We are a start-up that teaches flight-control programming, and we need our first craft in students' hands this season. The product is a folding radio-controlled quadcopter. Students carry it in a rucksack, unfold it on a field, fly several packs, and plug a laptop into it between flights. We expect to change details between batches, so a change must not cost us a new set of equipment.

Arms must lock open and folded. Changing the pack, folding and reaching the electronics must need no tools; propellers may come off for packing. A switch reachable from outside must cut the motors as well as the logic. Flying is outdoors in dry weather, with hard belly landings on grass. There is no payload.

Our software already runs on an Arduino Nano with a GY-521 motion module, a GY-BMP280 barometer and a six-channel receiver. These stay, as do the propellers.

| Need | Target or limit |
|---|---|
| Volume | 50 a year |
| Cost of parts and making, with pack, without transmitter | €400 at most |
| Flying mass | 750 g at most |
| Folded, propellers off | 175 x 145 x 95 mm at most |
| Propellers | 5 x 4.5 inch (127 mm across) |
| Full thrust | 6 N per rotor |
| Unloaded rotor speed at 11.1 V | 25,500 rpm |
| Flight time | 0.11 h (6.6 min) at 170 W mean draw |
| Flight packs | three-cell lithium polymer, 11.1 V, 2.2 Ah; from 104 x 32 x 23 to 107 x 36 x 26 mm |
| Hand force to unlock or open anything | 50 N at most |

**Design reasoning**

## What the rucksack and the budget decide

I assume a flying mass of 650 g, so the craft weighs 6.4 N. Four rotors at 6 N give 24 N, 3.8 times that. The worst steady load on an arm is therefore full thrust at its tip.

Propellers of 127 mm need room beside each other and beside the body. I set the rotors 150 mm apart across and 260 mm along, a 300 mm diagonal. The rear propellers then pass about 8 mm from the tail's corners. With fixed arms, the 28 mm motor pads alone would span 288 x 178 mm, so all four arms must fold.

The body needs about ten different plastic shapes. Even simple moulding tools at €2,000 each would add €400 per craft in the first year, the whole budget. I print them in filament, which also lets a batch change without new tools.

## Two arms go back, two go under

The front arms turn on vertical axes and fold 141° back along the flanks. If the rear arms also turned on vertical axes, they would want the same strip of flank. Putting them a level lower fails too: their motors stay upright, and a shaft that ends 32 mm above its pad runs into the front arm overhead.

So the rear arms turn about crosswise axes, under and forward, which leaves their motors upside down beside the nose. Each axis dips 12.5° outward and is yawed 7°, so that the folded pad passes below the front arm. That gap is only about 0.8 mm by estimate, and the first print must prove it.

## Front hinges: free to swing, clamped tight

A screw through a plain printed bore must be either loose or stiff. I use a 9 x 20 x 6 mm ball bearing in each arm's root. An M3 screw clamps its inner ring between the frame's boss and a bridge that ties both pivots, while the arm still swings.

Thrust puts 6 N x 85.6 mm = 0.51 N m on the hinge. The bearing resists first, then the root's edge meets the frame 13.5 mm from the axis, with 38 N. The 0.2 mm running gap could let the motor rise 1.3 mm before that. This play could disturb the gyro; a closer gap must be tried before release.

Open, a lug on the root meets a solid post. A sprung latch with a square tooth stops the arm folding. The motor's 0.1 N m peak reaction puts about 8 N on the tooth, nearly in line with the blade, so it hardly bends it. A finger should clear it with about 4 N.

## Rear hinges: teeth that carry the thrust

Thrust here tries to turn the hinge itself: 0.50 N m about the axis, and 0.19 N m tilting the hub. A single dog would also push the hub sideways. Eleven face teeth share the torque as a pure couple. Six pitches make 196.4°, the fold I need; ten or twelve teeth offer only 180° and then 216° or 210°.

A spring holds the teeth in with about 28 N, which resists tilting with 28 N x 11.9 mm = 0.33 N m. At the teeth's mean radius the torque is 47 N. On 15° flanks without friction that would push outward with 47 x tan 15° = 12.6 N, leaving only about 0.18 N m against tilt. That is too little, so the joint relies on friction in the flanks, to be tested. Before release the flanks must steepen: 10° leaves 0.23 N m.

To fold, the user pulls the hub out 2.8 mm, against 39 N at the end. A hollow stainless spindle slides in a bearing in the frame and leaves a 6.4 mm way for the leads.

## Arms that stay light and stand the motors' heat

A solid 14 x 14 mm beam has 196 mm² of section. Mine is a channel open below, with a 2.5 mm roof and 3 mm walls: 103 mm², and room for the leads. Where a front arm's channel begins, 6 N x 71 mm over 236 mm³ gives 1.8 MPa, little for PETG.

The arms and frame are PETG, since PLA would soften under the motors and near the speed controllers. The latches, spring seats and battery tray are PETG too; the lid and bridge are PLA. A folded front motor stands 1 mm from the lid, so it should cool before folding.

The arms print lying, with strands along the beams, and the latches flat, so their blades bend along the layers. The frame prints on its rim; its inner supports come out through the battery bay. The front arms' bearing seats are bored, and pin holes are sized in jigs. Only the spindles need turning.

## From pack to propeller

25,500 rpm at 11.1 V asks for 2,300 rpm/V, which a 2205 outrunner offers. Its torque is 4.2 mN m per ampere. Hover at 170 W takes 15 A in all, or at least 0.016 N m each. Full throttle is estimated at 64 A, or 0.067 N m each: above the lasting 0.05 N m, below the 0.1 N m peak. Full thrust is for bursts.

Spin-up may take 100 A. A 50C pack gives 110 A, and an XT90 plug carries 90 A lasting and 120 A at peak. The outside switch is good for only 0.5 A, so it is to drive three MOSFETs on the power board, which cut the pack's minus to motors and logic together. The pack has no main fuse; the user unplugs it after flying.

## Pack below, boards above

The pack is the heaviest item, so it lies in the belly. Its bay is 107.6 x 39.2 x 26.6 mm; 4 mm foam takes up the difference between packs. The tray hooks on four studs, slides 5 mm and snaps.

The speed controllers lie on the power board. The controller board floats above on four dampers of 1 N/mm. About 22 g on 4 N/mm gives 68 Hz, well under the estimated 170 Hz of hovering rotors. Four magnet pairs hold the lid with about 7 N, and the Nano's USB socket lies under it.

## Leads that survive folding

Each motor's three leads hang in a loop under the pad, then run in the channel. At the front they pass round the pivot and are tied to the frame, and the loop gives slack. At the rear they run along the hinge axis, so folding only twists them; their 3.9 mm bundle fits the spindle.

## Building and servicing it

Latches and front arms go on first, then bridge and screws. The switch follows. Each rear arm goes in from outside with its leads threaded; seat, spring and clip go on from inside. The soldered power board drops in, the motors plug into it, and the controller board snaps on top. Pack, tray and lid close it. Motor plugs pull out for repairs.

## Check against the brief

- **Volume and cost:** not costed; parts and printing must be priced against €400 before release. Printing without moulds, bought bearings and a single turned shape serve both.
- **Changes between batches:** no mould has to be altered, at most a simple jig; met.
- **Mass:** 650 g is assumed, but the parts may add up to more than 700 g; to be weighed against 750 g. Listed bought parts take 427 g; the rest must be summed and kept to 323 g.
- **Folded size:** 154 x 128 x 84 mm over latches, switch, pads and propeller nuts, within 175 x 145 x 95 mm; met.
- **Locks:** the latches hold the front arms open and folded; met. The face teeth hold the rear arms at both ends too, but at full thrust they rely on friction until their flanks are steepened; to be tested.
- **No tools:** met for the pack, the lid and the arms' joints. Taking the propellers off for packing needs an 8 mm spanner; the buyer has yet to allow that.
- **Switch:** meant to cut motors and logic together; its MOSFETs aren't in the model yet, and must be chosen for 100 A.
- **Given electronics:** the Nano, both sensor modules and the receiver have their places; met.
- **Belly landings:** the shock on tray and arms must be worked out, then tested.
- **Outdoors:** PLA softens near 60 °C, in strong sun or by a hot motor; the lid and bridge should become PETG.
- **Propellers:** 5 x 4.5 inch; 150 - 127 = 23 mm stay between neighbours; met.
- **Thrust:** 6 N per rotor is to be tested.
- **Rotor speed:** 2,300 x 11.1 = 25,530 rpm by the nominal rating; the maker must state its tolerance.
- **Flight time:** 170 W x 0.11 h = 18.7 Wh, 77% of the pack's 24.4 Wh. The hover draw is to be tested.
- **Packs:** both ends of the range fit by size, but the largest squeezes some 4 mm foam to 0.6 mm; thinner pads for it must be chosen and tested.
- **Hand force:** 39 N at the rear hubs by calculation. Sticking teeth could add to it, and the pack's XT90 plug can be stiff; to be tested.
- **Balance:** the centre of mass lies an estimated 4 mm behind the rotors' centre, which the controller must trim.

design.py (build123d, millimetres) builds the pieces and their assembly, and ends with product, the parts list, where each made piece names the folder of its shop programs. Its other words: bodies: what moves as one, the first standing still; joins: how the copies of a body hold; joints: a tree, each at 0 in the pose drawn; after: joints that move first; holds_by: the pair that keeps a setting, or hand, or load; loose: taken away before the rest moves; lifted: off the floor for this move; flexible: thin and springy; stops: copies that meet at the end of a range; springs: their two ends; cables: drawn only; order: each copy with the way it comes from, and how far; show: about six seconds of the product at work; in_place: wound, tied or threaded where it sits; limbs: a latch, tab or flap that bends as part of its piece; yearly: how many are made in a year; spec: the ratings, loads, sizes and flows of such a product; drives: what moves each axis; balances: it walks, flies, swims or balances. Part 1 of 2:

FILE: design.py
"""Folding printed quadcopter with its arms open and its propellers off. The nose points to +x; its left side is +y."""
from functools import cache
from math import cos, radians, sin, sqrt, tan

from build123d import *


# ---- Rotors
MOTOR_X, MOTOR_Y = 130, 75
PAD_D, PAD_T, PAD_Z = 28, 4.8, 46.2
MOTOR_Z = PAD_Z + PAD_T
MOTOR_HOLES = [(9.5, 45), (8, 135), (9.5, 225), (8, 315)]  # radius and angle: the 16 x 19 M3 cross of 22-size motors
BELL_D, BELL_Z, BELL_TOP, SHAFT_TOP = 27.9, 3.6, 16.7, 31.7
STATOR_D, STATOR_Z, STATOR_H, TEETH, POLES, SPOKES = 22, 5.8, 5, 12, 14, 5
TUBE_D, TUBE_TOP = 9.6, 12.6
VENT_D, VENT_R, POCKET_Z, ROTOR_CLOCK = 6.6, 8.7, 13.4, 52
PROP_NUT_Z, PROP_NUT_H, INSERT_D, INSERT_Z, INSERT_H = 27.2, 5.6, 6.8, 4.4, 0.9

# ---- Standard parts
BEARING_BORE, BEARING_D, BEARING_W, RING_D = 9, 20, 6, 12  # ball bearing 699
PIN_D, PIN_L = 2.5, 8  # ISO 2338
PIN_DRILL, PIN_HOLE, PIN_SLIP = 2.3, 2.48, 2.53  # a pin is pressed into a hole that is reamed in a jig; a latch slips over it
CLIP_GROOVE, CLIP_D, CLIP_T = 8, 16, 1  # E-clip DIN 6799
PRESS = 0.08  # by which the bored seats of the front bearings are tight; a shoulder keeps each ring in
SEAT_R = (BEARING_D - PRESS) / 2
MAGNET_D, MAGNET_T, GLUE_LINE = 6.35, 1.59, 0.04
MAGNET_ROOM, MAGNET_SLOT, MAGNET_COVER, MAGNET_BOSS = 6.6, 1.8, 0.6, 9.2
M3_HOLE, M3_HEAD_ROOM, NUT_ROOM, NUT_H = 3.4, 6.4, 5.8, 2.4  # ISO 7380 and ISO 4032 M3
SWITCH_SCREW, MOTOR_SCREW, FRONT_SCREW = 4, 8, 14  # lengths
FLANGE_D, FLANGE_T = 6.9, 0.6  # ISO 7380-2 M3: at 0.25 N m it bears on a motor's pad with 15 MPa
PILOT_D, PILOT_DEPTH, POST_D = 2.3, 9, 6.5  # for tapping screws of 2.9

# ---- Frame and lower shell
WALL, SEAM_Z, SHELF_Z, LEDGE_Z = 2, 7, 42, 46
FLANK_Y, FLANK_FLARE, FLANK_LEAN = 35.5, 4.5, 11  # half width at x = 0 on the shelf, and its angles
NOSE_X, TAIL_X, TAIL_R = 69, -75, 17
KEEL_NOSE_X, KEEL_TAIL_X, KEEL_R = 58, -69, 10
LUG_Z, MOTOR_SWING_R, PAD_OVER = 37, 107, 3  # the lugs are hollowed for a folded rear motor, and on past its pad
CHIN = [(14, 59, 23), (20, 61.5, 30), (26, 64.6, 36.5), (32, 68.5, 43.8), (38, 69.8, 45.8)]  # z, front x, half width
CEILING_Z, FLOOR_Z, FLOOR_X = 28.6, 30.6, 53
TUB_X, TUB_END_X, TUB_Y, TUB_WALL, LIP_Z = 40, -70.5, 26.8, 1.6, 51
TUB_WAIST = (-10, -18)  # where its wall draws in to pass the scallops
TUNNEL_Y, RECEIVER_WALL_Z = 23, 60
HATCH_X, HATCH = 34, (30, 53)  # the floor's opening, with 16 mm for a finger on each side of the pack's plug
SHELL_INSET, CRADLE_Z, SHELL_SLIDE, SHELL_PLAY = 4.6, 14, 5, 0.3
STUD_XS, STUD, HOOK_Z = (26, -40), (5, 2.2, 2.3), 12  # the frame's studs, on which the lower shell's hooks carry the pack
CATCH_X, CATCH_W, CATCH_T, CATCH_SLIT, CATCH_BARB = -44, 16, 1.7, 0.8, 1.5  # the tongue that keeps the shell from sliding back
BATTERY, BATTERY_X, BAY_PLAY = (105, 34, 24), -3.5, 2.6  # the bay is 107.6 x 39.2 x 26.6, and foam takes up the rest
FOAM, BARO_FOAM, GYRO_FOAM, FOAM_R = (30, 10, 4), (9, 6, 4), (16, 6, 3), 2
TIE_X, TIE_Y, TIE_BAR, TIE_W = 55.5, 18, 4.2, 2.5  # the bars of the floor to which the front leads are tied
INLET_X, VENT_W, VENT_Z, VENT_PITCH, VENTS = 62.5, 2.4, 34.3, 5, 9

# ---- Lid
LID_WALL, LID_Z, SKIRT_X = 1.6, 56.6, -20.5
CROWN_X, CROWN_Z, CROWN_R = -15, 76.5, 275
BROW_X, BROW_R, BROW_LEAN, LID_Y, LID_CORNER = 74, 166, 20, 46, 15
NOTCH = [(21.5, LID_Y), (15, 40.5), (-16, 38.8)]
SCALLOP_R, SHOULDER_Y = 15, 49
SHOULDER = [(-95, 18.2, 57, 1.5), (-76, 19.6, 59.5, 1.4), (-57, 21, 58.3, 1.3), (-38, 22.4, 56.9, 1.2), (-19, 23.7, 53.4, 1.15), (0, 25, 53.4, 1.15),
            (19, 26.1, 56.8, 1.2), (38, 26.9, 58, 1.4), (57, 26.4, 58.3, 1.8), (76, 23.3, 56.8, 3)]  # x, the crown's half width, z at SHOULDER_Y, how hollow
FRONT_MAGNET, REAR_MAGNET = (54, 10.5), (-63, 33)
LID_RIB_W, LID_PLAY = 30, 0.3  # the rib ends short of where the front arms' stop lugs swing

# ---- Arms
BEAM, BEAM_EDGE, CHANNEL, ROOF = 14, 1.2, 8, 2.5
PIVOT_X, PIVOT_Y, ROOT_R = 56, 32, 14
FRONT_HEADING, FRONT_FOLD, BEAM_OFFSET, LEAD_SKEW = 35, 141, -4, 12
ARM_Z = SHELF_Z + 0.2
ARM_TOP = ARM_Z + BEAM
BEARING_Z, BOSS_D, SPIGOT_D = 48, 11.4, 8.9
LEAD_ROOM_R, LEAD_ROOM_H, WINDOW_ANGLE = 11.3, 4.6, -85
BRIDGE_Z, BRIDGE_T, BRIDGE_W, FRONT_SEAT_Z = ARM_TOP + 0.2, 1.8, 14, 56
STOP_R, STOP_SWEEP, STOP_ANGLE = 16.5, 14, 204
STOP_POST_AT, STOP_POST = (40, 26), (8, 7)

LATCH_ANGLE, LATCH_Z, LATCH_H, LATCH_LIFT = -33, 44.4, 7, 5.5
BLADE_R, BLADE_L, BLADE_ROOT, BLADE_T = 13.6, 22.5, 2.4, 1.7  # the blade points at the tooth's flank, so that a pull doesn't bend it
TOOTH_W, TOOTH_DEPTH, NOTCH_PLAY, NOTCH_SHIFT = 3, 1.6, 0.25, 0.13  # 4 N on the tab clear the tooth; at rest the blade is straight, and does not creep
LATCH_HEEL, HEEL_GAP = (15.7, 6.2), 1.3  # where the head meets its buttress, after 2.15 mm at the tooth and 1% of strain
LATCH_HEAD = [(15, -BLADE_T / 2), (18, 0.5), (20.5, 1.1), (25.5, 1.1), (26.9, 7.8), (17.5, 7.1), LATCH_HEEL, (15, BLADE_T / 2)]
LATCH_PIN, LATCH_PIN_PITCH, LATCH_PAD = (-3, -1), 7, (17, 25)
LATCH_TOP = LATCH_Z + LATCH_H

HUB_FACE, HUB_YAW, HUB_DIP = (-46.5, 55, 29.6), 7, 12.5  # folded and locked, a rear arm's pad lies clear under the front arm
HUB_D, HUB_L, HUB_EDGE, HUB_GAP, HUB_EYE, HUB_SEAT_D = 25, 17, 3, 0.5, 5.5, 27
REAR_SPLAY, REAR_RISE, REAR_TOP_Z, REAR_L = 18.5, 14.5, 59.6, 86  # the beam's angles, its top produced to the motor's axis, and its length from there
KEEPER_XS, KEEPER_Z, KEEPER = (-36, -58), 4.5, (3, 1.6)  # bars across the channel that hold the leads in
LOCK_TEETH, LOCK_RADII, LOCK_DEPTH, LOCK_FLANK = 11, (9.4, 11.9), 2.2, 15
REAR_FOLD = 6 * 360 / LOCK_TEETH
HUB_LIFT, HUB_PLAY, HUB_WALL = LOCK_DEPTH + 0.6, 0.3, 2.2
DOG_RADII, DOG_START, DOG_SWEEP, DOG_H = (6.5, 8.8), -37, 90, 4.7  # the hub's stop, which runs in a groove of the frame
OPEN_OVER, FOLDED_OVER = 1.5, 0.8  # degrees that the groove goes past each lock; it ends the fold before the pad meets the front arm
SHOULDER_Z, BEARING_ROOM, BEARING_WAY = -7.5, 20.2, 9  # the rear bearing goes in from the tub
CLIP_ROOM = 17.5  # the E-clip's way through the tub's floor as the hub is pulled out
SPINDLE_D, SPINDLE_NOSE_D, SPINDLE_BORE, SPINDLE_TOP, SPINDLE_GUIDE = 8.97, 9.05, 6.4, 8.5, 9.4
KEY_R, KEY_Z, KEY_GROOVE = 5.25, 4.5, 2.5  # two pins lie across the spindle's groove
LEAD_WAY_D, LEAD_WAY_Z, LEAD_WAY_L = 6.6, 11.6, 15  # it runs out past the slanted end of the beam's channel
SPRING_D, SPRING_WIRE, SPRING_COILS, SPRING_L, SPRING_FREE, SPRING_SEAT_T = 14, 1.2, 2.5, 10, 17, 1.2  # 28 N locked, 39 N pulled out
REAR_BEARING_Z = SHOULDER_Z - BEARING_W
CLIP_Z = REAR_BEARING_Z - SPRING_SEAT_T - SPRING_L - CLIP_T
SPINDLE_END = CLIP_Z - 1.5
SPINDLE_GROOVES = [(CLIP_Z, CLIP_T + 0.1), (KEY_Z + 1 - KEY_GROOVE, KEY_GROOVE)]  # z and width

# ---- Electrics: the speed controllers lie on the power board, and the controller board floats above them on four dampers
STACK_X, POWER_Z, PCB_T = -1.5, 41, 1.6
POWER_L, POWER_W, POWER_WING = 80, 32, (-37, 29)  # the board's spine, and where its wings begin and end
POWER_SCREWS = [(x, side * 21) for x in (-33, 14) for side in (-1, 1)]
ESC, ESC_X, ESC_Y = (27, 14, 6), 26, 8
ESC_PAD_X, ESC_PAD_YS, LINK_AT, LINK_PITCH = 8, (4.5, 12.5), (2, 22), 3.6  # solder pads of the power board
BULLET_X, BULLET_PITCH, BULLET_D, BULLET_PIN, SLEEVE_D, SLEEVE_L, SOCKET_H = 10.5, 4.7, 3.5, 6, 4.4, 8, 7.5  # 3.5 mm motor plugs
XT90_BACK, XT90_L, XT90_W, XT90_H, XT90_PITCH, XT90_GRIP = 2.5, 27.1, 20.8, 10.1, 10.9, 9
XT90_PIN, XT90_SLEEVE, XT90_LEG, XT90_HOLE, XT90_MOUTH = 4.5, 5.8, 3.5, 3.8, 11
DAMPER_D, DAMPER_H, DAMPER_NECK, DAMPER_HEAD, DAMPER_HEAD_H = 9.5, 10, 5, 7, 1.6
DAMPERS = [(i * 24, j * 20.5) for i in (-1, 1) for j in (-1, 1)]
BOARD_L, BOARD_W, BOARD_R = 60, 50, 2
POWER_TOP = POWER_Z + PCB_T
BOARD_Z = POWER_TOP + DAMPER_H
BOARD_TOP = BOARD_Z + PCB_T
NANO, IMU, BARO = (43.2, 17.8), (21, 16), (15.3, 11.5)  # the modules' boards
NANO_AT, IMU_AT, BARO_AT = (-7, 0, -90), (11.5, 0, 90), (11.5, -17.8, 0)  # x, y, angle; the Nano's USB socket looks over the tub's wall
HEADER_PITCH, HEADER_H, PH_PITCH, PH_H, XH_PITCH, XH_H = 2.54, 2.5, 2, 8, 2.5, 9.8  # pin headers, and JST PH and XH plugs
PLUGS = {"supply": (11.5, 20.5, 0, 3), "front left": (26, 11.5, 90, 2), "front right": (26, -11.5, 90, 2), "rear left": (-26, 11.5, 90, 2),
         "rear right": (-26, -11.5, 90, 2), "panel": (-26, 0, 90, 4), "receiver": (-19.8, 0, 90, 6)}  # x, y, angle, ways
RECEIVER, RECEIVER_Z, AERIAL_L = (7.5, 36, 22), 45, 26
LED_Y, PANEL_Z, SWITCH_THROW, SWITCH_GRIP = -14, 41, 3, 2.3
SWITCH_EARS, EAR_T = (-7.5, 7.5), 1.5  # tapped M2
PHASE_D, POWER_D, MAIN_D, SIGNAL_D = 1.8, 2.2, 4, 1.2  # silicone leads of 20, 18, 12 and 26 AWG

UP = (Align.CENTER, Align.CENTER, Align.MIN)
DOWN = (Align.CENTER, Align.CENTER, Align.MAX)
AHEAD = (Align.MIN, Align.CENTER, Align.MIN)
BEHIND = (Align.MAX, Align.CENTER, Align.MIN)


def polar(r, angle):
    return r * cos(radians(angle)), r * sin(radians(angle))


def at(place, *point):
    """A point of a placed piece, in the product's frame."""
    return (place * Pos(*point)).position


def across(place):
    """The place on the right side that answers to one on the left."""
    plane = Plane(place)
    origin, x_dir, z_dir = (Vector(v.X, -v.Y, v.Z) for v in (plane.origin, plane.x_dir, plane.z_dir))
    return Plane(origin, x_dir, z_dir).location


def both(*places):
    return [*places, *map(across, places)]


def flank(x, z):
    """The frame's half width."""
    return FLANK_Y - x * tan(radians(FLANK_FLARE)) - (SHELF_Z - z) * tan(radians(FLANK_LEAN))


# ---- Places on the left side
PIVOT = Pos(PIVOT_X, PIVOT_Y)
FRONT_ARM = PIVOT * Pos(Z=ARM_Z) * Rot(Z=FRONT_HEADING)
FRONT_FOLDED = FRONT_ARM * Rot(Z=FRONT_FOLD)
FRONT_MOTOR = Pos(MOTOR_X, MOTOR_Y, MOTOR_Z) * Rot(Z=FRONT_HEADING - LEAD_SKEW)
FRONT_PAD = FRONT_ARM.inverse() * FRONT_MOTOR
SCALLOP = (FRONT_FOLDED * FRONT_PAD).position
LATCH = PIVOT * Rot(Z=LATCH_ANGLE) * Pos(BLADE_R, -BLADE_L, LATCH_Z + LATCH_H / 2) * Rot(Z=90) * Rot(X=180)
LATCH_PINS = [LATCH_PIN, tuple(a + b for a, b in zip(LATCH_PIN, polar(LATCH_PIN_PITCH, LATCH_ANGLE - 90)))]
HUB = Pos(HUB_FACE) * Rot(Z=180 - HUB_YAW) * Rot(X=90 + HUB_DIP) * Pos(Z=-HUB_L)
REAR_MOTOR = Pos(-MOTOR_X, MOTOR_Y, MOTOR_Z) * Rot(Z=180 - REAR_SPLAY)
REAR_PAD = HUB.inverse() * REAR_MOTOR
REAR_BEAM = REAR_MOTOR * Pos(Z=REAR_TOP_Z - MOTOR_Z) * Rot(Y=-REAR_RISE) * Pos(Z=-BEAM)
REAR_PAD_FOLDED = HUB * Rot(Z=-REAR_FOLD) * REAR_PAD

# ---- Places of the small parts
FRONT_NUT_Z = FRONT_SEAT_Z - FRONT_SCREW + 0.6
BRIDGE = Pos(PIVOT_X, 0, BRIDGE_Z)
MOTORS = [FRONT_MOTOR, across(FRONT_MOTOR), REAR_MOTOR, across(REAR_MOTOR)]
ROTORS = [Pos(motor.position) * Rot(Z=ROTOR_CLOCK) for motor in MOTORS]
LATCHES = [LATCH, across(LATCH) * Rot(X=180)]
FRONT_BEARINGS = both(PIVOT * Pos(Z=BEARING_Z))
REAR_BEARINGS = both(HUB * Pos(Z=REAR_BEARING_Z))
LATCH_PIN_PLACES = both(*[Pos(at(LATCH, x, y, LATCH_H / 2)) * Pos(Z=-PIN_L / 2) for x, y in LATCH_PINS])
KEYS = [Pos(side * KEY_R, PIN_L / 2, KEY_Z) * Rot(X=90) for side in (-1, 1)]
HUB_PIN_PLACES = both(*[HUB * key for key in KEYS])
CLIPS = both(HUB * Pos(Z=CLIP_Z) * Rot(Z=-90))
BRIDGE_MAGNETS = both(Pos(*FRONT_MAGNET, BRIDGE_Z + BRIDGE_T - MAGNET_COVER - MAGNET_SLOT) * Rot(Z=180))
FRAME_MAGNETS = both(Pos(*REAR_MAGNET, LEDGE_Z - MAGNET_COVER - MAGNET_SLOT) * Rot(Z=-90))
LID_MAGNETS = [place * Pos(Z=MAGNET_SLOT + 2 * MAGNET_COVER) for place in BRIDGE_MAGNETS + FRAME_MAGNETS]
STUDS = [Pos(x, flank(x, SEAM_Z) - WALL, SEAM_Z) for x in STUD_XS]
CRADLE_PADS = [*both(*[Pos(BATTERY_X + i * FOAM[0], BATTERY[1] / 2 + BAY_PLAY, (WALL + CRADLE_Z) / 2) * Rot(X=90) for i in (-1, 1)]),
               Pos(BATTERY_X - BATTERY[0] / 2 - BAY_PLAY, 0, (WALL + CRADLE_Z) / 2) * Rot(Z=90) * Rot(X=90)]
CEILING_PADS = [Pos(BATTERY_X + x, 0, CEILING_Z - FOAM[2]) * Rot(Z=90) for x in (-29, 16)]
POWER = Pos(STACK_X, 0, POWER_Z)
CONTROLLER = Pos(STACK_X, 0, BOARD_TOP)
ESCS = [POWER * Pos(i * ESC_X, j * ESC_Y, PCB_T) * Rot(Z=90 - 90 * i) for i in (1, -1) for j in (1, -1)]
BULLETS = [esc * Pos(BULLET_X, k * BULLET_PITCH, SOCKET_H) for esc in ESCS for k in (-1, 0, 1)]
NANO_PLACE, IMU_PLACE, BARO_PLACE = (CONTROLLER * Pos(x, y) * Rot(Z=angle) for x, y, angle in (NANO_AT, IMU_AT, BARO_AT))
PLUG_PLACES = {name: CONTROLLER * Pos(x, y) * Rot(Z=angle) for name, (x, y, angle, _) in PLUGS.items()}
XT90 = POWER * Pos(-XT90_BACK, 0, -XT90_H / 2)
XT90_POLES = [Pos(Y=side * XT90_PITCH / 2) for side in (-1, 1)]
RECEIVER_PLACE = Pos(TUB_END_X + RECEIVER[0] / 2, 0, RECEIVER_Z)
SWITCH = Pos(TUB_END_X, 0, PANEL_Z) * Rot(Y=-90) * Rot(Z=90)
SWITCH_SCREWS = [SWITCH * Pos(x, 0, SWITCH_GRIP) for x in SWITCH_EARS]
TIES = both(Pos(TIE_X, TIE_Y, FLOOR_Z))


# ---- Sketches and cutters that several pieces share
@cache
def hull_outline(z, inset=0):
    """The frame's outline at a height."""
    share = (z - SEAM_Z) / (SHELF_Z - SEAM_Z)
    nose = KEEL_NOSE_X + share * (NOSE_X - KEEL_NOSE_X) - inset
    tail = KEEL_TAIL_X + share * (TAIL_X - KEEL_TAIL_X) + inset
    with BuildSketch() as outline:
        Polygon(*[(x, side * (flank(x, z) - inset)) for x, side in ((nose, 1), (tail, 1), (tail, -1), (nose, -1))], align=None)
        fillet(outline.vertices().group_by(Axis.X)[-1], KEEL_R - inset)
        fillet(outline.vertices().group_by(Axis.X)[0], KEEL_R + share * (TAIL_R - KEEL_R) - inset)
    return outline.sketch


@cache
def lid_outline():
    corner_x = BROW_X - BROW_R + sqrt(BROW_R ** 2 - LID_Y ** 2)
    side = [(corner_x, LID_Y), *NOTCH, (SCALLOP.X, flank(SCALLOP.X, SHELF_Z)), (TAIL_X, flank(TAIL_X, SHELF_Z))]
    with BuildSketch() as outline:
        with BuildLine():
            Polyline(*side, *[(x, -y) for x, y in reversed(side)])
            ThreePointArc((corner_x, -LID_Y), (BROW_X, 0), (corner_x, LID_Y))
        make_face()
        with Locations((SCALLOP.X, SCALLOP.Y), (SCALLOP.X, -SCALLOP.Y)):
            Circle(SCALLOP_R, mode=Mode.SUBTRACT)
        fillet(outline.vertices().group_by(Axis.X)[-1], LID_CORNER)
        fillet(outline.vertices().group_by(Axis.X)[0], TAIL_R)
        fillet(outline.vertices().filter_by_position(Axis.X, NOTCH[1][0] - 1, NOTCH[0][0] + 1), 5)
        fillet(outline.vertices().filter_by_position(Axis.X, SCALLOP.X - SCALLOP_R, 0), 2.5)
    return outline.sketch


@cache
def tub_outline(grow):
    """The room for the electrics. Ahead of the scallops its wall lies along the folded front arms, and stops them."""
    root, tip = (at(FRONT_FOLDED, u, BEAM_OFFSET + BEAM / 2 + TUB_WALL - grow + 0.05, 0) for u in (0, PIVOT_X))
    side = [(x, root.Y + (tip.Y - root.Y) / (tip.X - root.X) * (x - root.X)) for x in (TUB_X + grow, TUB_WAIST[0] - grow / 2)]
    side += [(TUB_WAIST[1] - grow / 2, TUB_Y + grow), (TUB_END_X - grow, TUB_Y + grow)]
    with BuildSketch() as outline:
        Polygon(*side, *[(x, -y) for x, y in reversed(side)], align=None)
        fillet(outline.vertices().group_by(Axis.X)[0], 1 + grow)
    return outline.sketch


@cache
def sector(inner, outer, start, sweep):
    with BuildSketch() as ring:
        with BuildLine():
            CenterArc((0, 0), outer, start, sweep)
            CenterArc((0, 0), inner, start, sweep)
            for angle in (start, start + sweep):
                Line(polar(inner, angle), polar(outer, angle))
        make_face()
    return ring.sketch


@cache
def magnet_slot(length):
    """A magnet lies under a skin, slid in from +x and glued, since the printer makes no pause"""
    with BuildPart() as slot:
        Cylinder(MAGNET_ROOM / 2, MAGNET_SLOT, align=UP)
        Box(length, MAGNET_ROOM, MAGNET_SLOT, align=AHEAD)
    return slot.part


@cache
def nut_shaft(depth):
    """The hexagonal way of an M3 nut, from its seat down."""
    with BuildPart() as shaft:
        with BuildSketch():
            RegularPolygon(NUT_ROOM / 2, 6, major_radius=False)
        extrude(amount=-depth)
    return shaft.part


@cache
def pin_seat(depth):
    """A reamed blind hole along +z, from the pin's foot; the drill goes 0.5 further."""
    with BuildPart() as hole:
        with BuildSketch(Plane.XZ):
            Polygon((0, -0.5 - 0.3 * PIN_DRILL), (PIN_DRILL / 2, -0.5), (PIN_DRILL / 2, 0), (PIN_HOLE / 2, 0), (PIN_HOLE / 2, depth), (0, depth), align=None)
        revolve(axis=Axis.Z)
    return hole.part


@cache
def lock_teeth(play):
    """A rear hub's ring of face teeth; with play at their tips and ends, their pockets in the frame. The flanks of both meet."""
    inner, outer = LOCK_RADII[0] - 1.5 * play, LOCK_RADII[1] + play
    with BuildPart() as ring:
        for z in (HUB_GAP, -LOCK_DEPTH - 2 * play):
            grow = (z + LOCK_DEPTH / 2) * tan(radians(LOCK_FLANK))
            side = [(r, r * tan(radians(90 / LOCK_TEETH)) + grow) for r in (inner - 1, outer + 1)]
            with BuildSketch(Plane.XY.offset(z)):
                Polygon(*[(x, -y) for x, y in side], *reversed(side), align=None)
        tooth = loft(ruled=True, mode=Mode.PRIVATE)
        with PolarLocations(0, LOCK_TEETH):
            add(tooth)
        Cylinder(outer, HUB_L, mode=Mode.INTERSECT)
        Cylinder(inner, HUB_L, mode=Mode.SUBTRACT)
    return ring.part


@cache
def hub_seat(grow):
    """The frame's boss for a rear hub and its bearing."""
    with BuildPart() as boss:
        Cylinder(HUB_SEAT_D / 2 + grow, LOCK_DEPTH + HUB_WALL + grow, align=DOWN)
        Cylinder(BEARING_ROOM / 2 + HUB_WALL + grow, grow - REAR_BEARING_Z, align=DOWN)
    return boss.part


@cache
def beam(start, end, channel_start):
    """An arm's beam along x, standing on z = 0: a channel that is open below."""
    with BuildPart() as bar:
        with BuildSketch(Plane.YZ.offset(start)):
            with Locations((0, BEAM / 2)):
                RectangleRounded(BEAM, BEAM, BEAM_EDGE)
        extrude(amount=end - start)
        with Locations((channel_start, 0)):
            Box(end - channel_start, CHANNEL, BEAM - ROOF, align=AHEAD, mode=Mode.SUBTRACT)
    return bar.part


def motor_holes(hand):
    """The motor's 16 x 19 cross; hand is -1 for an arm that is then mirrored."""
    return [polar(r, hand * angle) for r, angle in MOTOR_HOLES]


@cache
def motor_pad(hand):
    """The motor stands on z = 0, and the beam comes from -x."""
    with BuildPart() as pad:
        Cylinder(PAD_D / 2, PAD_T, align=DOWN)
        chamfer(pad.edges().filter_by(GeomType.CIRCLE), 0.5)
        with Locations(*motor_holes(hand)):
            Hole(M3_HOLE / 2)
        Hole(4)  # clears the shaft's clip
        with Locations((-PAD_D / 2, 0)):  # the leads come down through its edge
            Box(5, CHANNEL - 1, PAD_T, align=DOWN, mode=Mode.SUBTRACT)
    return pad.part


@cache
def motor_room(hand):
    """What the beam gives up to the motor above the pad, and to the screws below it."""
    with BuildPart() as room:
        Cylinder(BELL_D / 2 + 0.6, BELL_TOP, align=UP)
        Cylinder(PAD_D / 2 - 1, PAD_T, align=DOWN)
        with Locations((0, 0, -PAD_T)):  # the channel's walls run out under the pad as gussets
            Cone(PAD_D / 2 + BEAM / 2, PAD_D / 2 - 1.2, BEAM, align=DOWN)
            with Locations(*motor_holes(hand)):
                Cylinder(FLANGE_D / 2 + 0.3, BEAM, align=DOWN)
    return room.part


# ---- Printed pieces
def make_frame():
    with BuildPart() as frame:
        # Chin and lugs, hollowed behind where the rear motors swing up
        for z, x, half in CHIN:
            with BuildSketch(Plane.XY.offset(z)):
                with Locations((x, 0)):
                    RectangleRounded(2 * ROOT_R + 2, 2 * half, ROOT_R - 0.2, align=(Align.MAX, Align.CENTER))
        loft()
        with Locations(*both(HUB * Pos(Z=-HUB_D))):
            Cylinder(MOTOR_SWING_R, 2 * HUB_D, align=UP, mode=Mode.SUBTRACT)
        with BuildSketch(Plane.XY.offset(LUG_Z)):
            with Locations((PIVOT_X, 0)):
                SlotCenterToCenter(2 * PIVOT_Y, 2 * ROOT_R, rotation=90)
        extrude(amount=SHELF_Z - LUG_Z)
        with Locations(*both(REAR_PAD_FOLDED * Pos(Z=-PAD_T - PAD_OVER))):
            Cylinder(PAD_D / 2 + 0.6, BELL_TOP + PAD_OVER, align=UP, mode=Mode.SUBTRACT)

        # Hull, the ledge for the lid's skirt, and the tub's wall
        for z in (SEAM_Z, SHELF_Z):
            with BuildSketch(Plane.XY.offset(z)):
                add(hull_outline(z))
        loft(ruled=True)
        with BuildSketch(Plane.XY.offset(SHELF_Z)):
            add(lid_outline())
            split(bisect_by=Plane.YZ.offset(SKIRT_X), keep=Keep.BOTTOM)
        extrude(amount=LEDGE_Z - SHELF_Z)
        with BuildSketch(Plane.XY.offset(SHELF_Z)):
            add(tub_outline(TUB_WALL))
        extrude(amount=BRIDGE_Z - SHELF_Z)
        with Locations((SKIRT_X, 0, LIP_Z)):
            Box(MOTOR_X, MOTOR_X, BEAM, align=BEHIND, mode=Mode.SUBTRACT)
        with Locations((TUB_END_X, 0, LIP_Z)):  # the receiver is taped to this
            Box(TUB_WALL, RECEIVER[1], RECEIVER_WALL_Z - LIP_Z, align=BEHIND)

        # Battery bay and the room behind the nose
        for z in (SEAM_Z, CEILING_Z):
            with BuildSketch(Plane.XY.offset(z)):
                add(hull_outline(z, WALL))
        loft(ruled=True, mode=Mode.SUBTRACT)
        for z in (CEILING_Z, SHELF_Z - WALL):
            with BuildSketch(Plane.XY.offset(z)):
                add(hull_outline(z, WALL))
                split(bisect_by=Plane.YZ.offset(FLOOR_X))
        loft(ruled=True, mode=Mode.SUBTRACT)

        # Tub, its tunnel under the front deck, and the window in its front wall that takes in air
        with BuildSketch(Plane.XY.offset(FLOOR_Z)):
            add(tub_outline(0))
        extrude(amount=BRIDGE_Z - FLOOR_Z, mode=Mode.SUBTRACT)
        with Locations((TUB_X - 1, 0, FLOOR_Z)):
            Box(FLOOR_X - TUB_X + 2, 2 * TUNNEL_Y, SHELF_Z - WALL - FLOOR_Z, align=AHEAD, mode=Mode.SUBTRACT)
        with Locations((TUB_X - 1, 0, LATCH_Z)):
            Box(TUB_WALL + 2, POWER_W, BEAM, align=AHEAD, mode=Mode.SUBTRACT)

        # Solid posts in the tub's front corners, on which the open arms stop
        with BuildSketch(Plane.XY.offset(SHELF_Z - WALL)):
            with Locations(STOP_POST_AT):
                RectangleRounded(*STOP_POST, 1)
            with Locations(PIVOT):
                Circle(ROOT_R + 0.3, mode=Mode.SUBTRACT)
            mirror(about=Plane.XZ)
        extrude(amount=BRIDGE_Z - SHELF_Z + WALL)

        # Front pivots: a boss and a spigot for the 699 bearing, a trapped nut, a window for the leads, and room for the arm's stop
        spigot_top = BEARING_Z + BEARING_W - 0.4
        with Locations(*both(PIVOT * Pos(Z=LUG_Z))):
            Cylinder(BOSS_D / 2, BEARING_Z - LUG_Z, align=UP)
            Cylinder(SPIGOT_D / 2, spigot_top - LUG_Z, align=UP)
        chamfer(frame.edges().filter_by(GeomType.CIRCLE).filter_by_position(Axis.Z, spigot_top - 0.1, spigot_top + 0.1), 0.4)
        with Locations(*both(PIVOT * Pos(Z=FRONT_NUT_Z + NUT_H))):
            add(nut_shaft(SHELF_Z - SEAM_Z), mode=Mode.SUBTRACT)
            Cylinder(M3_HOLE / 2, BEAM, align=UP, mode=Mode.SUBTRACT)
        with BuildSketch(Plane.XY.offset(SHELF_Z)):
            with Locations(PIVOT):
                add(sector(BOSS_D / 2 + 0.4, LEAD_ROOM_R, WINDOW_ANGLE, 90))
            mirror(about=Plane.XZ)
        extrude(amount=LUG_Z - SHELF_Z - 1.5, mode=Mode.SUBTRACT)
        with BuildSketch(Plane.XY.offset(LATCH_TOP)):
            with Locations(PIVOT):
                add(sector(ROOT_R, STOP_R + 0.4, STOP_ANGLE, 40))
            mirror(about=Plane.XZ)
        extrude(amount=BEAM, mode=Mode.SUBTRACT)

        # Pad and pin holes for the latches, the buttresses that take a hard pinch, and the air inlet between them
        with Locations((TUB_X + LATCH_PAD[0] / 2, 0, LATCH_Z)):
            Box(*LATCH_PAD, PIN_L / 2 + 2.2, align=DOWN)
        with Locations(*LATCH_PIN_PLACES):
            add(pin_seat(PIN_L), mode=Mode.SUBTRACT)
        with Locations(*both(LATCH * Pos(LATCH_HEEL) * Rot(Z=164) * Pos(HEEL_GAP, 0.7))):
            Box(5, 3.8, LATCH_H, align=AHEAD)
        with BuildSketch(Plane.XY.offset(SHELF_Z)):
            with Locations((INLET_X, 0)):
                SlotOverall(16, 4, rotation=90)
        extrude(amount=-WALL - 1, mode=Mode.SUBTRACT)

        # Rear pivots: pockets for the hub's teeth, the groove whose ends stop its dog, the spindle's guide, and the bearing's seat
        with Locations(*both(HUB)):
            add(hub_seat(0))
            Cylinder(HUB_D / 2 + 0.4, HUB_L, align=UP, mode=Mode.SUBTRACT)
            add(lock_teeth(HUB_PLAY), mode=Mode.SUBTRACT)
        with BuildSketch(Plane(HUB)):
            add(sector(DOG_RADII[0] - HUB_PLAY, DOG_RADII[1] + HUB_PLAY, DOG_START - REAR_FOLD - FOLDED_OVER, FOLDED_OVER + REAR_FOLD + DOG_SWEEP + OPEN_OVER))
        groove = extrude(amount=-DOG_H - 2 * HUB_PLAY, mode=Mode.SUBTRACT)
        mirror(groove, about=Plane.XZ, mode=Mode.SUBTRACT)
        guide, relief, seat, way = SPINDLE_GUIDE / 2, BEARING_D / 2 - 1.5, BEARING_ROOM / 2, REAR_BEARING_Z - BEARING_WAY
        with BuildPart(mode=Mode.PRIVATE) as bore:
            with BuildSketch(Plane.XZ):
                Polygon((0, 0), (guide + 0.4, 0), (guide, -0.4), (guide, SHOULDER_Z + 0.5), (relief, SHOULDER_Z + 0.5), (relief, SHOULDER_Z), (seat, SHOULDER_Z),
                        (seat, REAR_BEARING_Z + 0.8), (seat + 0.4, REAR_BEARING_Z + 0.4), (seat + 0.4, way),
                        (CLIP_ROOM / 2, way), (CLIP_ROOM / 2, SPINDLE_END), (0, SPINDLE_END), align=None)
            revolve(axis=Axis.Z)
        with Locations(*both(HUB)):
            add(bore.part, mode=Mode.SUBTRACT)

        # Posts for the power board, and studs for the lower shell
        with Locations(*[POWER * Pos(x, y) for x, y in POWER_SCREWS]):
            Cylinder(POST_D / 2, POWER_Z - FLOOR_Z, align=DOWN)
            Hole(PILOT_D / 2, PILOT_DEPTH)
        with Locations(*both(*[stud * Pos(Y=(1 - STUD[1]) / 2) for stud in STUDS])):
            Box(STUD[0], STUD[1] + 1, STUD[2], align=UP)

        # The floor's opening for the pack's plug and for air, room to pull that plug, and bars to tie the front leads to
        with BuildSketch(Plane.XY.offset(FLOOR_Z)):
            with Locations((HATCH_X, 0)):
                RectangleRounded(*HATCH, 4)
        extrude(amount=CEILING_Z - FLOOR_Z, mode=Mode.SUBTRACT)
        with Locations(XT90 * Pos(X=XT90_L + XT90_GRIP)):
            Box(XT90_MOUTH + 0.5, XT90_W + 1, XT90_H + 0.4, align=(Align.MIN, Align.CENTER, Align.CENTER), mode=Mode.SUBTRACT)
        with Locations(*both(Pos(FLOOR_X, TIE_Y, CEILING_Z))):
            Box(11, TIE_BAR, FLOOR_Z - CEILING_Z, align=AHEAD)

        # Tail: switch, lamp, air outlets and the magnets' slots
        with BuildSketch(Plane.YZ.offset(TUB_END_X)):
            with Locations((0, PANEL_Z)):
                Rectangle(4 + SWITCH_THROW, 3.8)
            with Locations((LED_Y, PANEL_Z)):
                Circle(1.6)
            with Locations((0, VENT_Z)):
                with GridLocations(VENT_PITCH, 1, VENTS, 1):
                    SlotOverall(5, VENT_W, rotation=90)
        extrude(amount=TAIL_X - TUB_END_X - 1, mode=Mode.SUBTRACT)
        with Locations(*SWITCH_SCREWS):
            Cylinder(1.2, SWITCH_GRIP, align=DOWN, mode=Mode.SUBTRACT)
            Cylinder(2.2, SWITCH_SCREW, align=UP, mode=Mode.SUBTRACT)
        with Locations(*FRAME_MAGNETS):
            add(magnet_slot(8), mode=Mode.SUBTRACT)
    return frame.part


def make_lower_shell():
    """The battery tray. It goes up over four studs and slides forward until its catch springs in behind the frame's tail wall"""
    length, width = BATTERY[0] + BAY_PLAY, BATTERY[1] + 2 * BAY_PLAY
    middle, barb_x = BATTERY_X - BAY_PLAY / 2, KEEL_TAIL_X + WALL + SHELL_PLAY
    with BuildPart() as shell:
        for z, inset in ((0, SHELL_INSET), (SEAM_Z - 1, 0), (SEAM_Z, 0)):
            with BuildSketch(Plane.XY.offset(z)):
                add(hull_outline(SEAM_Z, inset))
        loft(ruled=True)
        with BuildSketch(Plane.XY.offset(SEAM_Z)):  # locating lip, left off where the tail slides back
            add(hull_outline(SEAM_Z, WALL + SHELL_PLAY))
            split(bisect_by=Plane.YZ.offset(KEEL_TAIL_X + KEEL_R + SHELL_SLIDE))
        extrude(amount=WALL)
        chamfer(shell.edges().group_by(Axis.Z)[-1], 0.4)
        for z, inset in ((WALL, SHELL_INSET + 1), (SEAM_Z - 1, 2 * WALL), (SEAM_Z + WALL, 2 * WALL)):
            with BuildSketch(Plane.XY.offset(z)):
                add(hull_outline(SEAM_Z, inset))
        loft(ruled=True, mode=Mode.SUBTRACT)

        # Hooks: a block with an L-shaped slot at each stud
        blocks = both(*[stud * Pos(SHELL_SLIDE / 2, -STUD[1] - SHELL_PLAY, -SEAM_Z) for stud in STUDS])
        for z, top, inset in ((WALL, SEAM_Z, SHELL_INSET - 1), (SEAM_Z, HOOK_Z, WALL + SHELL_PLAY)):
            with BuildSketch(Plane.XY.offset(z)):
                with Locations(*blocks):
                    Rectangle(STUD[0] + SHELL_SLIDE + 7, 2 * STUD[1] + 1)
                add(hull_outline(SEAM_Z, inset), mode=Mode.INTERSECT)
            extrude(amount=top - z)
        for start, end, high in ((-STUD[0] / 2, SHELL_SLIDE, STUD[2] + 0.2), (SHELL_SLIDE - STUD[0] / 2, SHELL_SLIDE + STUD[0] / 2, HOOK_Z)):
            with Locations(*both(*[stud * Pos((start + end) / 2, 0) for stud in STUDS])):
                Box(end - start + 2 * SHELL_PLAY, 2 * (STUD[1] + SHELL_PLAY), high, align=UP, mode=Mode.SUBTRACT)

        # Cradle, flared at its rim
        with BuildSketch(Plane.XY.offset(WALL)):
            with Locations((middle, 0)):
                RectangleRounded(length + 2 * TUB_WALL, width + 2 * TUB_WALL, TUB_WALL)
        extrude(amount=CRADLE_Z - WALL)
        for z, flare in ((WALL, 0), (CRADLE_Z - 1, 0), (CRADLE_Z, 1.4)):
            with BuildSketch(Plane.XY.offset(z)):
                with Locations((middle, 0)):
                    Rectangle(length + flare, width + flare)
        loft(ruled=True, mode=Mode.SUBTRACT)

        # Catch: a tongue of the floor, clear of the pack, with a barb and a thumb tab that 6 N press down
        with Locations((CATCH_X, 0, CATCH_T)):
            Box(CATCH_X - barb_x - 4, CATCH_W + 2 * CATCH_SLIT, CRADLE_Z, align=BEHIND, mode=Mode.SUBTRACT)
        with Locations(*both(Pos(CATCH_X, (CATCH_W + CATCH_SLIT) / 2))):
            Box(CATCH_X - TAIL_X, CATCH_SLIT, CRADLE_Z, align=BEHIND, mode=Mode.SUBTRACT)
        with BuildSketch(Plane.XZ):
            Polygon((barb_x + 4.5, 1), (barb_x + 4.5, SEAM_Z + CATCH_BARB - 0.5), (barb_x + 4, SEAM_Z + CATCH_BARB), (barb_x, SEAM_Z + CATCH_BARB), (barb_x, 5),
                    (KEEL_TAIL_X - 4.5, 5), (KEEL_TAIL_X - 4.5, 3.6), (barb_x + 1.5, 1), align=None)
        extrude(amount=CATCH_W / 2 - 1, both=True)

        with BuildSketch():  # air slots under the pack, and beside it for the speed controllers
            with Locations((BATTERY_X + VENT_PITCH, 0)):
                with GridLocations(2 * VENT_PITCH, 1, VENTS - 1, 1):
                    SlotOverall(BATTERY[1] / 2, VENT_W, rotation=90)
            with Locations((sum(STUD_XS) / 2 - VENT_PITCH, 0)):
                with GridLocations(3 * VENT_PITCH, width + 2 * TUB_WALL + VENT_W + 0.4, 3, 2):
                    SlotOverall(12, VENT_W)
        extrude(amount=SEAM_Z - 1, mode=Mode.SUBTRACT)
    return shell.part


@cache
def canopy(inset):
    """The lid as a solid: a crown that is part of a sphere, between two hollow shoulders that twist along it."""
    with BuildPart() as solid:
        for x, crease, rim_z, hollow in SHOULDER:
            crease_z = CROWN_Z - CROWN_R + sqrt(CROWN_R ** 2 - (x - CROWN_X) ** 2 - crease ** 2)
            side = [(crease + t * (SHOULDER_Y - crease), rim_z + (crease_z - rim_z) * (1 - t) ** hollow - 1.25 * inset) for t in (-0.25, 0, 0.25, 0.5, 0.75, 1)]
            other = [(-y, z) for y, z in side]
            with BuildSketch(Plane.YZ.offset(x)):
                with BuildLine():
                    Spline(*side)
                    Polyline(side[-1], (SHOULDER_Y, LUG_Z), (-SHOULDER_Y, LUG_Z), other[-1])
                    Spline(*reversed(other))
                    Line(other[0], side[0])
                make_face()
        loft()
        with Locations((CROWN_X, 0, CROWN_Z - CROWN_R)):
            Sphere(CROWN_R - inset, rotation=(0, 90, 0), mode=Mode.INTERSECT)
        with BuildSketch(Plane.XY.offset(LEDGE_Z - inset)):
            add(lid_outline())
            if inset:
                offset(amount=-inset)
        extrude(amount=CROWN_Z, mode=Mode.INTERSECT)
        lean = 25 * tan(radians(BROW_LEAN))
        with Locations(Pos(BROW_X - BROW_R, 0, LID_Z + 1) * Rot(Z=180)):  # the brow leans back
            Cone(BROW_R - inset + lean, BROW_R - inset - lean, 50, mode=Mode.INTERSECT)
    return solid.part


def make_lid():
    with BuildPart() as lid:
        add(canopy(0))
        add(canopy(LID_WALL), mode=Mode.SUBTRACT)
        with Locations((SKIRT_X, 0, LID_Z - BEAM)):  # the front arms fold in under it
            Box(MOTOR_X, MOTOR_X, BEAM, align=AHEAD, mode=Mode.SUBTRACT)
        with BuildPart(mode=Mode.PRIVATE) as bosses:
            with Locations(*[place * Pos(Z=-MAGNET_COVER) for place in LID_MAGNETS]):
                Cylinder(MAGNET_BOSS / 2, 2 * BEAM, align=UP)
            with Locations(*[place * Pos(Z=-MAGNET_COVER) for place in LID_MAGNETS[2:]]):  # the rear ones run into the skirt
                Box(MAGNET_BOSS, MAGNET_BOSS, 2 * BEAM, align=BEHIND)
            rib_x = PIVOT_X + BRIDGE_W / 2 + LID_PLAY
            with BuildSketch(Plane.XZ):  # a rib ahead of the bridge keeps the lid from sliding back
                Polygon((rib_x + 0.5, LID_Z - 1), (rib_x + WALL, LID_Z - 1), (rib_x + WALL, CROWN_Z), (rib_x, CROWN_Z), (rib_x, LID_Z - 0.5), align=None)
            extrude(amount=LID_RIB_W / 2, both=True)
            add(canopy(LID_WALL / 2), mode=Mode.INTERSECT)
        add(bosses.part)
        with Locations(*both(HUB)):
            add(hub_seat(LID_PLAY), mode=Mode.SUBTRACT)
        with Locations(*LID_MAGNETS):
            add(magnet_slot(5), mode=Mode.SUBTRACT)
    return lid.part


def make_front_left_arm(hand=1):
    with BuildPart() as arm:
        Cylinder(ROOT_R, BEAM, align=UP)
        chamfer(arm.edges().filter_by(GeomType.CIRCLE), 0.5)
        with Locations((0, BEAM_OFFSET)):
            add(beam(0, FRONT_PAD.position.X - 9.5, ROOT_R))
        with Locations(FRONT_PAD):
            add(motor_room(hand), mode=Mode.SUBTRACT)
            add(motor_pad(hand))

        # Seat of the 699 bearing over a round room for the leads
        seat = BEARING_Z - ARM_Z
        with BuildSketch(Plane.XZ):
            Polygon((0, 0), (LEAD_ROOM_R, 0), (LEAD_ROOM_R, LEAD_ROOM_H - 2.4), (LEAD_ROOM_R - 2.4, LEAD_ROOM_H), (LEAD_ROOM_R - 2.4, seat),
                    (SEAT_R, seat), (SEAT_R, BEAM - 0.5), (SEAT_R + 0.5, BEAM), (0, BEAM), align=None)
        revolve(axis=Axis.Z, mode=Mode.SUBTRACT)
        with Locations((0, BEAM_OFFSET)):
            Box(ROOT_R + 1, CHANNEL, LEAD_ROOM_H, align=AHEAD, mode=Mode.SUBTRACT)

        # Notches for the latch, and the lug that stops the arm when it is open; the open notch lies close to the tooth on the folding side
        for fold, shift in ((0, NOTCH_SHIFT), (FRONT_FOLD, 0)):
            with Locations(Rot(Z=LATCH_ANGLE - FRONT_HEADING - fold) * Pos(ROOT_R - TOOTH_DEPTH - NOTCH_PLAY / 2, shift)):
                Box(2 * TOOTH_DEPTH, TOOTH_W + 2 * NOTCH_PLAY, LATCH_TOP + 0.5 - ARM_Z, align=AHEAD, mode=Mode.SUBTRACT)
        with BuildSketch(Plane.XY.offset(LATCH_TOP + 0.5 - ARM_Z)):
            add(sector(ROOT_R - 1, STOP_R, STOP_ANGLE - FRONT_HEADING, STOP_SWEEP))
        extrude(amount=ARM_TOP - LATCH_TOP - 1)
    return arm.part


def make_front_right_arm():
    with BuildPart() as arm:
        add(mirror(make_front_left_arm(-1), about=Plane.XZ))
    return arm.part


def make_rear_left_arm(hand=1):
    """Built about its hub: z = 0 is the face of its seat on the frame."""
    with BuildPart() as arm:
        with Locations(HUB.inverse() * REAR_BEAM):
            add(beam(-REAR_L, 4 - PAD_D / 2, 7 - REAR_L))
            with Locations(*[(x, 0, KEEPER_Z) for x in KEEPER_XS]):
                Box(KEEPER[0], CHANNEL + 1, KEEPER[1], align=UP)
        with Locations(REAR_PAD):
            add(motor_room(hand), mode=Mode.SUBTRACT)
            add(motor_pad(hand))
        with Locations((0, 0, HUB_L - 0.5)):
            Cone(HUB_D / 2 - 1.5, HUB_D / 2 + 10, 6, align=UP, mode=Mode.SUBTRACT)
        with BuildSketch(Plane.XZ) as barrel:
            with Locations((0, HUB_GAP)):
                Rectangle(HUB_D / 2, HUB_L - HUB_GAP, align=(Align.MIN, Align.MIN))
            fillet(barrel.vertices().group_by(Axis.X)[-1].sort_by(Axis.Y)[-1], HUB_EDGE)
            chamfer(barrel.vertices().group_by(Axis.X)[-1].sort_by(Axis.Y)[0], 0.4)
        revolve(axis=Axis.Z)

        # The leads pass from the channel into the spindle; they are threaded by way of the eye in the hub's end
        seat, way, roof = BEARING_BORE / 2, LEAD_WAY_D / 2 + 0.2, LEAD_WAY_Z + LEAD_WAY_D / 2 + 0.2
        with BuildSketch(Plane.XZ):
            Polygon((0, 0), (seat + 0.4, 0), (seat + 0.4, HUB_GAP), (seat, HUB_GAP + 0.4), (seat, SPINDLE_TOP - 0.3), (way, SPINDLE_TOP + 0.3),
                    (way, roof), (HUB_EYE / 2, roof), (HUB_EYE / 2, HUB_L - 0.4), (HUB_EYE / 2 + 0.4, HUB_L), (0, HUB_L), align=None)
        revolve(axis=Axis.Z, mode=Mode.SUBTRACT)
        with BuildSketch(Plane.YZ):
            with Locations((0, LEAD_WAY_Z)):
                Circle(LEAD_WAY_D / 2)
        extrude(amount=LEAD_WAY_L, mode=Mode.SUBTRACT)

        # All teeth share thrust and landings, so that nothing pushes the hub aside; the dog only ends the turn by hand; holes for the spindle's pins
        add(lock_teeth(0))
        with BuildSketch(Plane.XY.offset(HUB_GAP)):
            add(sector(*DOG_RADII, DOG_START, DOG_SWEEP))
        extrude(amount=-DOG_H - HUB_GAP)
        with Locations(*KEYS):
            add(pin_seat(HUB_D), mode=Mode.SUBTRACT)
    return arm.part


def make_rear_right_arm():
    with BuildPart() as arm:
        add(mirror(make_rear_left_arm(-1), about=Plane.XZ))
    return arm.part


def make_hub_spindle():
    """A rear arm's hollow axle, pressed and pinned into the hub. It slides in the 699 bearing, and carries the motor's leads"""
    bore, stem, nose, groove = SPINDLE_BORE / 2, SPINDLE_D / 2, SPINDLE_NOSE_D / 2, CLIP_GROOVE / 2
    with BuildPart() as spindle:
        with BuildSketch(Plane.XZ):
            Polygon((bore + 0.3, SPINDLE_END), (stem - 0.3, SPINDLE_END), (stem, SPINDLE_END + 0.3), (stem, HUB_GAP), (nose, HUB_GAP + 0.3), (nose, SPINDLE_TOP - 1),
                    (groove, SPINDLE_TOP), (bore + 0.3, SPINDLE_TOP), (bore, SPINDLE_TOP - 0.3), (bore, SPINDLE_END + 0.3), align=None)
            for z, width in SPINDLE_GROOVES:
                with Locations((groove, z)):
                    Rectangle(1, width, align=(Align.MIN, Align.MIN), mode=Mode.SUBTRACT)
        revolve(axis=Axis.Z)
    return spindle.part


def make_spring_seat():
    """It lies on the bearing's inner ring and guides the spring; the clip meets its sleeve when the teeth are clear"""
    bore, sleeve, flange = SPINDLE_D / 2 + 0.15, SPRING_D / 2 - SPRING_WIRE - 0.15, SPRING_D / 2 + 0.5
    top = SPRING_SEAT_T + SPRING_L - HUB_LIFT
    with BuildPart() as seat:
        with BuildSketch(Plane.XZ):
            Polygon((bore + 0.3, 0), (flange, 0), (flange, SPRING_SEAT_T), (sleeve, SPRING_SEAT_T), (sleeve, top - 0.3), (sleeve - 0.3, top), (bore, top), (bore, 0.3), align=None)
        revolve(axis=Axis.Z)
    return seat.part


def make_pivot_bridge():
    """It ties the front pivots, clamps their bearings, keeps the latches down and holds two of the lid's magnets"""
    with BuildPart() as bridge:
        with BuildSketch():
            SlotCenterToCenter(2 * PIVOT_Y, BRIDGE_W, rotation=90)
        extrude(amount=BRIDGE_T)
        chamfer(bridge.edges().group_by(Axis.Z)[-1], 0.35)
        with Locations((0, -PIVOT_Y), (0, PIVOT_Y)):
            Cylinder(BOSS_D / 2, BRIDGE_Z - BEARING_Z - BEARING_W, align=DOWN)
        Box(BRIDGE_W, 2 * FRONT_MAGNET[1] + 9, WALL, align=DOWN)
        with Locations((3 - BRIDGE_W / 2, 0)):
            Box(6, BRIDGE_W, BRIDGE_Z - LATCH_TOP - 0.3, align=DOWN)
        with Locations((0, -PIVOT_Y, BRIDGE_T), (0, PIVOT_Y, BRIDGE_T)):
            CounterBoreHole(M3_HOLE / 2, M3_HEAD_ROOM / 2, BRIDGE_Z + BRIDGE_T - FRONT_SEAT_Z)
        with Locations(*[BRIDGE.inverse() * place for place in BRIDGE_MAGNETS]):
            add(magnet_slot(8), mode=Mode.SUBTRACT)
    return bridge.part


def make_latch():
    """A springy blade with a finger tab, whose tooth drops into a notch in the front arm's root. One is the other turned over."""
    tip = ROOT_R - TOOTH_DEPTH - BLADE_R
    with BuildPart() as latch:
        with BuildSketch() as outline:
            with Locations(Pos(*LATCH_PINS[0]) * Rot(Z=LATCH_ANGLE - 90) * Pos(LATCH_PIN_PITCH / 2, 0)):
                SlotCenterToCenter(LATCH_PIN_PITCH, 6.4)
            taper = [(-2, 2), (1.5, BLADE_ROOT / 2), LATCH_HEAD[-1]]  # for even strain
            Polygon(*[(x, -y) for x, y in taper], *reversed(taper), align=None)
            Polygon(*LATCH_HEAD, align=None)
            fillet(outline.vertices().filter_by_position(Axis.Y, 6, 8), 0.6)
            with Locations((BLADE_L, tip)):
                Rectangle(TOOTH_W, 2 * TOOTH_DEPTH, align=(Align.CENTER, Align.MIN))
            chamfer(outline.vertices().filter_by_position(Axis.X, BLADE_L - TOOTH_W, BLADE_L + TOOTH_W).group_by(Axis.Y)[0], 0.2)
            with Locations(*LATCH_PINS):
                Circle(PIN_SLIP / 2, mode=Mode.SUBTRACT)
        extrude(amount=LATCH_H / 2, both=True)
    return latch.part

def make_hub_spring():
    with BuildPart() as spring:
        Cylinder(SPRING_D / 2, SPRING_L, align=UP)
        Hole(SPRING_D / 2 - SPRING_WIRE)
    return spring.part


# ---- Foam and the circuit boards
def make_battery_pad():
    """Stuck round the cradle and to the bay's ceiling, these hold packs of 104 x 32 x 23 to 107 x 36 x 26"""
    with BuildPart() as pad:
        with BuildSketch():
            RectangleRounded(*FOAM[:2], FOAM_R)
        extrude(amount=FOAM[2])
    return pad.part


def make_barometer_foam():
    """Open-cell foam that keeps draughts off the sensor; it is glued at its rim only, so that the sensor breathes"""
    with BuildPart() as foam:
        with BuildSketch():
            RectangleRounded(*BARO_FOAM[:2], FOAM_R)
        extrude(amount=BARO_FOAM[2])
    return foam.part


def make_gyro_pad():
    """Foam tape, sticky on both sides, that holds the gyro module's free edge"""
    with BuildPart() as pad:
        with BuildSketch():
            RectangleRounded(*GYRO_FOAM[:2], FOAM_R)
        extrude(amount=GYRO_FOAM[2])
    return pad.part


def make_power_board():
    """It switches the pack to the speed controllers, and spreads their heat"""
    with BuildPart() as board:
        with BuildSketch() as outline:
            Rectangle(POWER_L, POWER_W)
            with Locations((sum(POWER_WING) / 2, 0)):
                Rectangle(POWER_WING[1] - POWER_WING[0], BOARD_W)
            fillet(outline.vertices(), 1.2)
            for holes, d in ((POWER_SCREWS, 3.2), (DAMPERS, DAMPER_NECK), ([pole.position for pole in XT90_POLES], XT90_HOLE)):
                with Locations(*holes):
                    Circle(d / 2, mode=Mode.SUBTRACT)
        extrude(amount=PCB_T)
    return board.part


def make_controller_board():
    with BuildPart() as board:
        with BuildSketch():
            RectangleRounded(BOARD_L, BOARD_W, BOARD_R)
            with Locations(*DAMPERS):
                Circle(DAMPER_NECK / 2, mode=Mode.SUBTRACT)
        extrude(amount=PCB_T)
    return board.part


# ---- The motor, bought whole
def make_motor_base():
    with BuildPart() as base:
        with BuildSketch(Plane.XZ):
            Polygon((0, 0), (12.2, 0), (13.4, 1.6), (13.4, 3.2), (TUBE_D / 2, 3.2), (TUBE_D / 2, TUBE_TOP - 0.3), (0, TUBE_TOP - 0.3), align=None)
        revolve(axis=Axis.Z)
        Hole(3.5)
        with Locations((0, 0, 3), (0, 0, TUBE_TOP - 2)):
            Cylinder(4, 4, mode=Mode.SUBTRACT)
        Cylinder(4, 1, align=UP, mode=Mode.SUBTRACT)
        with Locations(*[polar(*hole) for hole in MOTOR_HOLES]):
            Hole(1.5)
        with PolarLocations(9.3, 3, start_angle=-90, angular_range=270):
            Hole(2.4)
        with Locations(Rot(Z=180) * Pos(8.5, 0)):  # the leads' way out
            Box(6, 6.4, 3.2, align=AHEAD, mode=Mode.SUBTRACT)
    return base.part


def make_motor_stator():
    with BuildPart() as stator:
        with BuildSketch(Plane.XY.offset(STATOR_Z)):
            Circle(STATOR_D / 2)
            Circle(STATOR_D / 2 - 0.8, mode=Mode.SUBTRACT)
            with PolarLocations(STATOR_D / 2, TEETH, start_angle=180 / TEETH):
                Rectangle(3, 1.2, mode=Mode.SUBTRACT)
            with PolarLocations(8, TEETH):
                Rectangle(5, 1.6)
            Circle(6)
            Circle(TUBE_D / 2, mode=Mode.SUBTRACT)
        extrude(amount=STATOR_H)
    return stator.part


def make_motor_winding():
    with BuildPart() as winding:
        with BuildSketch(Plane.YZ.offset(6.7)):
            with Locations((0, STATOR_Z + STATOR_H / 2)):
                RectangleRounded(3.4, STATOR_H + 2.6, 1.5)
                Rectangle(1.6, STATOR_H, mode=Mode.SUBTRACT)
        coil = extrude(amount=3.3, mode=Mode.PRIVATE)
        with PolarLocations(0, TEETH):
            add(coil)
        with BuildSketch(Plane.XY.offset(STATOR_Z - 1.5)):  # the links from coil to coil
            Circle(7.4)
            Circle(6.2, mode=Mode.SUBTRACT)
        extrude(amount=1)
    return winding.part


def make_motor_bearing():
    with BuildPart() as bearing:
        Cylinder(4, 4, align=UP)
        Hole(1.5)
    return bearing.part


def make_motor_bell():
    with BuildPart() as bell:
        with BuildSketch(Plane.XZ):
            Polygon((0, -0.4), (1.5, -0.4), (1.5, TUBE_TOP), (12.2, TUBE_TOP), (12.9, 12), (12.9, BELL_Z), (BELL_D / 2, BELL_Z), (BELL_D / 2, 14.6),
                    (12.8, 16), (4.2, BELL_TOP), (2.5, BELL_TOP), (2.5, SHAFT_TOP - 0.4), (2.1, SHAFT_TOP), (0, SHAFT_TOP), align=None)
        revolve(axis=Axis.Z)
        with BuildPart(mode=Mode.PRIVATE) as pocket:  # between two spokes, whose flanks slope
            for z, inner, near, far in ((POCKET_Z, 5.2, 1.7, 5.6), (BELL_TOP + 0.3, 3.8, 1.9, 9.4)):
                with BuildSketch(Plane.XY.offset(z)):
                    Polygon((inner, -near), (15, -far), (15, far), (inner, near), align=None)
            loft(ruled=True)
            with Locations((VENT_R, 0, TUBE_TOP)):
                Cylinder(VENT_D / 2, BELL_TOP - TUBE_TOP, align=UP)
        with PolarLocations(0, SPOKES):
            add(pocket.part, mode=Mode.SUBTRACT)
    return bell.part


def make_motor_magnets():
    with BuildPart() as magnets:
        with BuildSketch(Plane.XY.offset(STATOR_Z - 0.5)):
            Circle(12.9)
            Circle(STATOR_D / 2 + 0.25, mode=Mode.SUBTRACT)
            with PolarLocations(11.6, POLES):
                Rectangle(2, 1, mode=Mode.SUBTRACT)
        extrude(amount=STATOR_H + 1)
    return magnets.part


def make_motor_clip():
    with BuildPart() as clip:
        with Locations((0, 0, 0.5)):
            Cylinder(2.8, 0.5, align=UP)
            Hole(1.5)
    return clip.part


def make_propeller_nut():
    with BuildPart() as nut:
        with BuildSketch():
            RegularPolygon(4, 6, major_radius=False)
        extrude(amount=3.8)
        with BuildSketch(Plane.XZ):
            Polygon((0, 0), (5.3, 0), (5.3, 0.7), (3.9, 1.8), (3.9, PROP_NUT_H - 0.4), (3.6, PROP_NUT_H), (0, PROP_NUT_H), align=None)
        revolve(axis=Axis.Z)
        Hole(2.5)
        with Locations((0, 0, INSERT_Z)):  # its rim is rolled over the insert
            Cylinder(INSERT_D / 2, INSERT_H, align=UP, mode=Mode.SUBTRACT)
            Cylinder(INSERT_D / 2 - 0.3, PROP_NUT_H, align=UP, mode=Mode.SUBTRACT)
    return nut.part


def make_nut_insert():
    with BuildPart() as insert:
        Cylinder(INSERT_D / 2, INSERT_H, align=UP)
        Hole(2.5)
    return insert.part


# ---- Standard parts
def make_inner_ring():
    with BuildPart() as ring:
        Cylinder(RING_D / 2, BEARING_W, align=UP)
        Hole(BEARING_BORE / 2)
    return ring.part


def make_outer_ring():
    """With its balls and shields, which stand back from the faces."""
    with BuildPart() as ring:
        Cylinder(BEARING_D / 2, BEARING_W, align=UP)
        chamfer(ring.edges().filter_by(GeomType.CIRCLE), 0.3)
        with Locations((0, 0, 0), (0, 0, BEARING_W)):
            Cylinder(8.7, 0.6, mode=Mode.SUBTRACT)
        Hole(RING_D / 2 + 0.02)
    return ring.part


def make_pin():
    with BuildPart() as pin:
        Cylinder(PIN_D / 2, PIN_L, align=UP)
        chamfer(pin.edges().filter_by(GeomType.CIRCLE), 0.25)
    return pin.part


def make_magnet():
    with BuildPart() as magnet:
        Cylinder(MAGNET_D / 2, MAGNET_T, align=UP)
        chamfer(magnet.edges().filter_by(GeomType.CIRCLE), 0.2)
    return magnet.part


def make_nut():
    with BuildPart() as nut:
        with BuildSketch():
            RegularPolygon(2.75, 6, major_radius=False)
            Circle(1.5, mode=Mode.SUBTRACT)
        extrude(amount=NUT_H)
    return nut.part


def make_button_screw(length):
    with BuildPart() as screw:
        with BuildSketch(Plane.XZ):
            with BuildLine():
                Polyline((1.2, 1.65), (0, 1.65), (0, -length), (1.15, -length), (1.5, 0.35 - length), (1.5, 0), (2.85, 0), (2.85, 0.25))
                ThreePointArc((2.85, 0.25), (2.15, 1.1), (1.2, 1.65))
            make_face()
        revolve(axis=Axis.Z)
        with BuildSketch(Plane.XY.offset(1.65)):
            RegularPolygon(1, 6, major_radius=False)
        extrude(amount=-1, mode=Mode.SUBTRACT)
    return screw.part


def make_flange_screw():
    screw = make_button_screw(MOTOR_SCREW)
    with BuildPart() as flanged:
        add(screw)
        Cylinder(FLANGE_D / 2, FLANGE_T, align=UP)
    return flanged.part


def make_e_clip():
    with BuildPart() as clip:
        with BuildSketch():
            Circle(CLIP_D / 2)
            Circle(CLIP_GROOVE / 2, mode=Mode.SUBTRACT)
            Rectangle(CLIP_D, CLIP_GROOVE - 1, align=(Align.MIN, Align.CENTER), mode=Mode.SUBTRACT)
        extrude(amount=CLIP_T)
    return clip.part
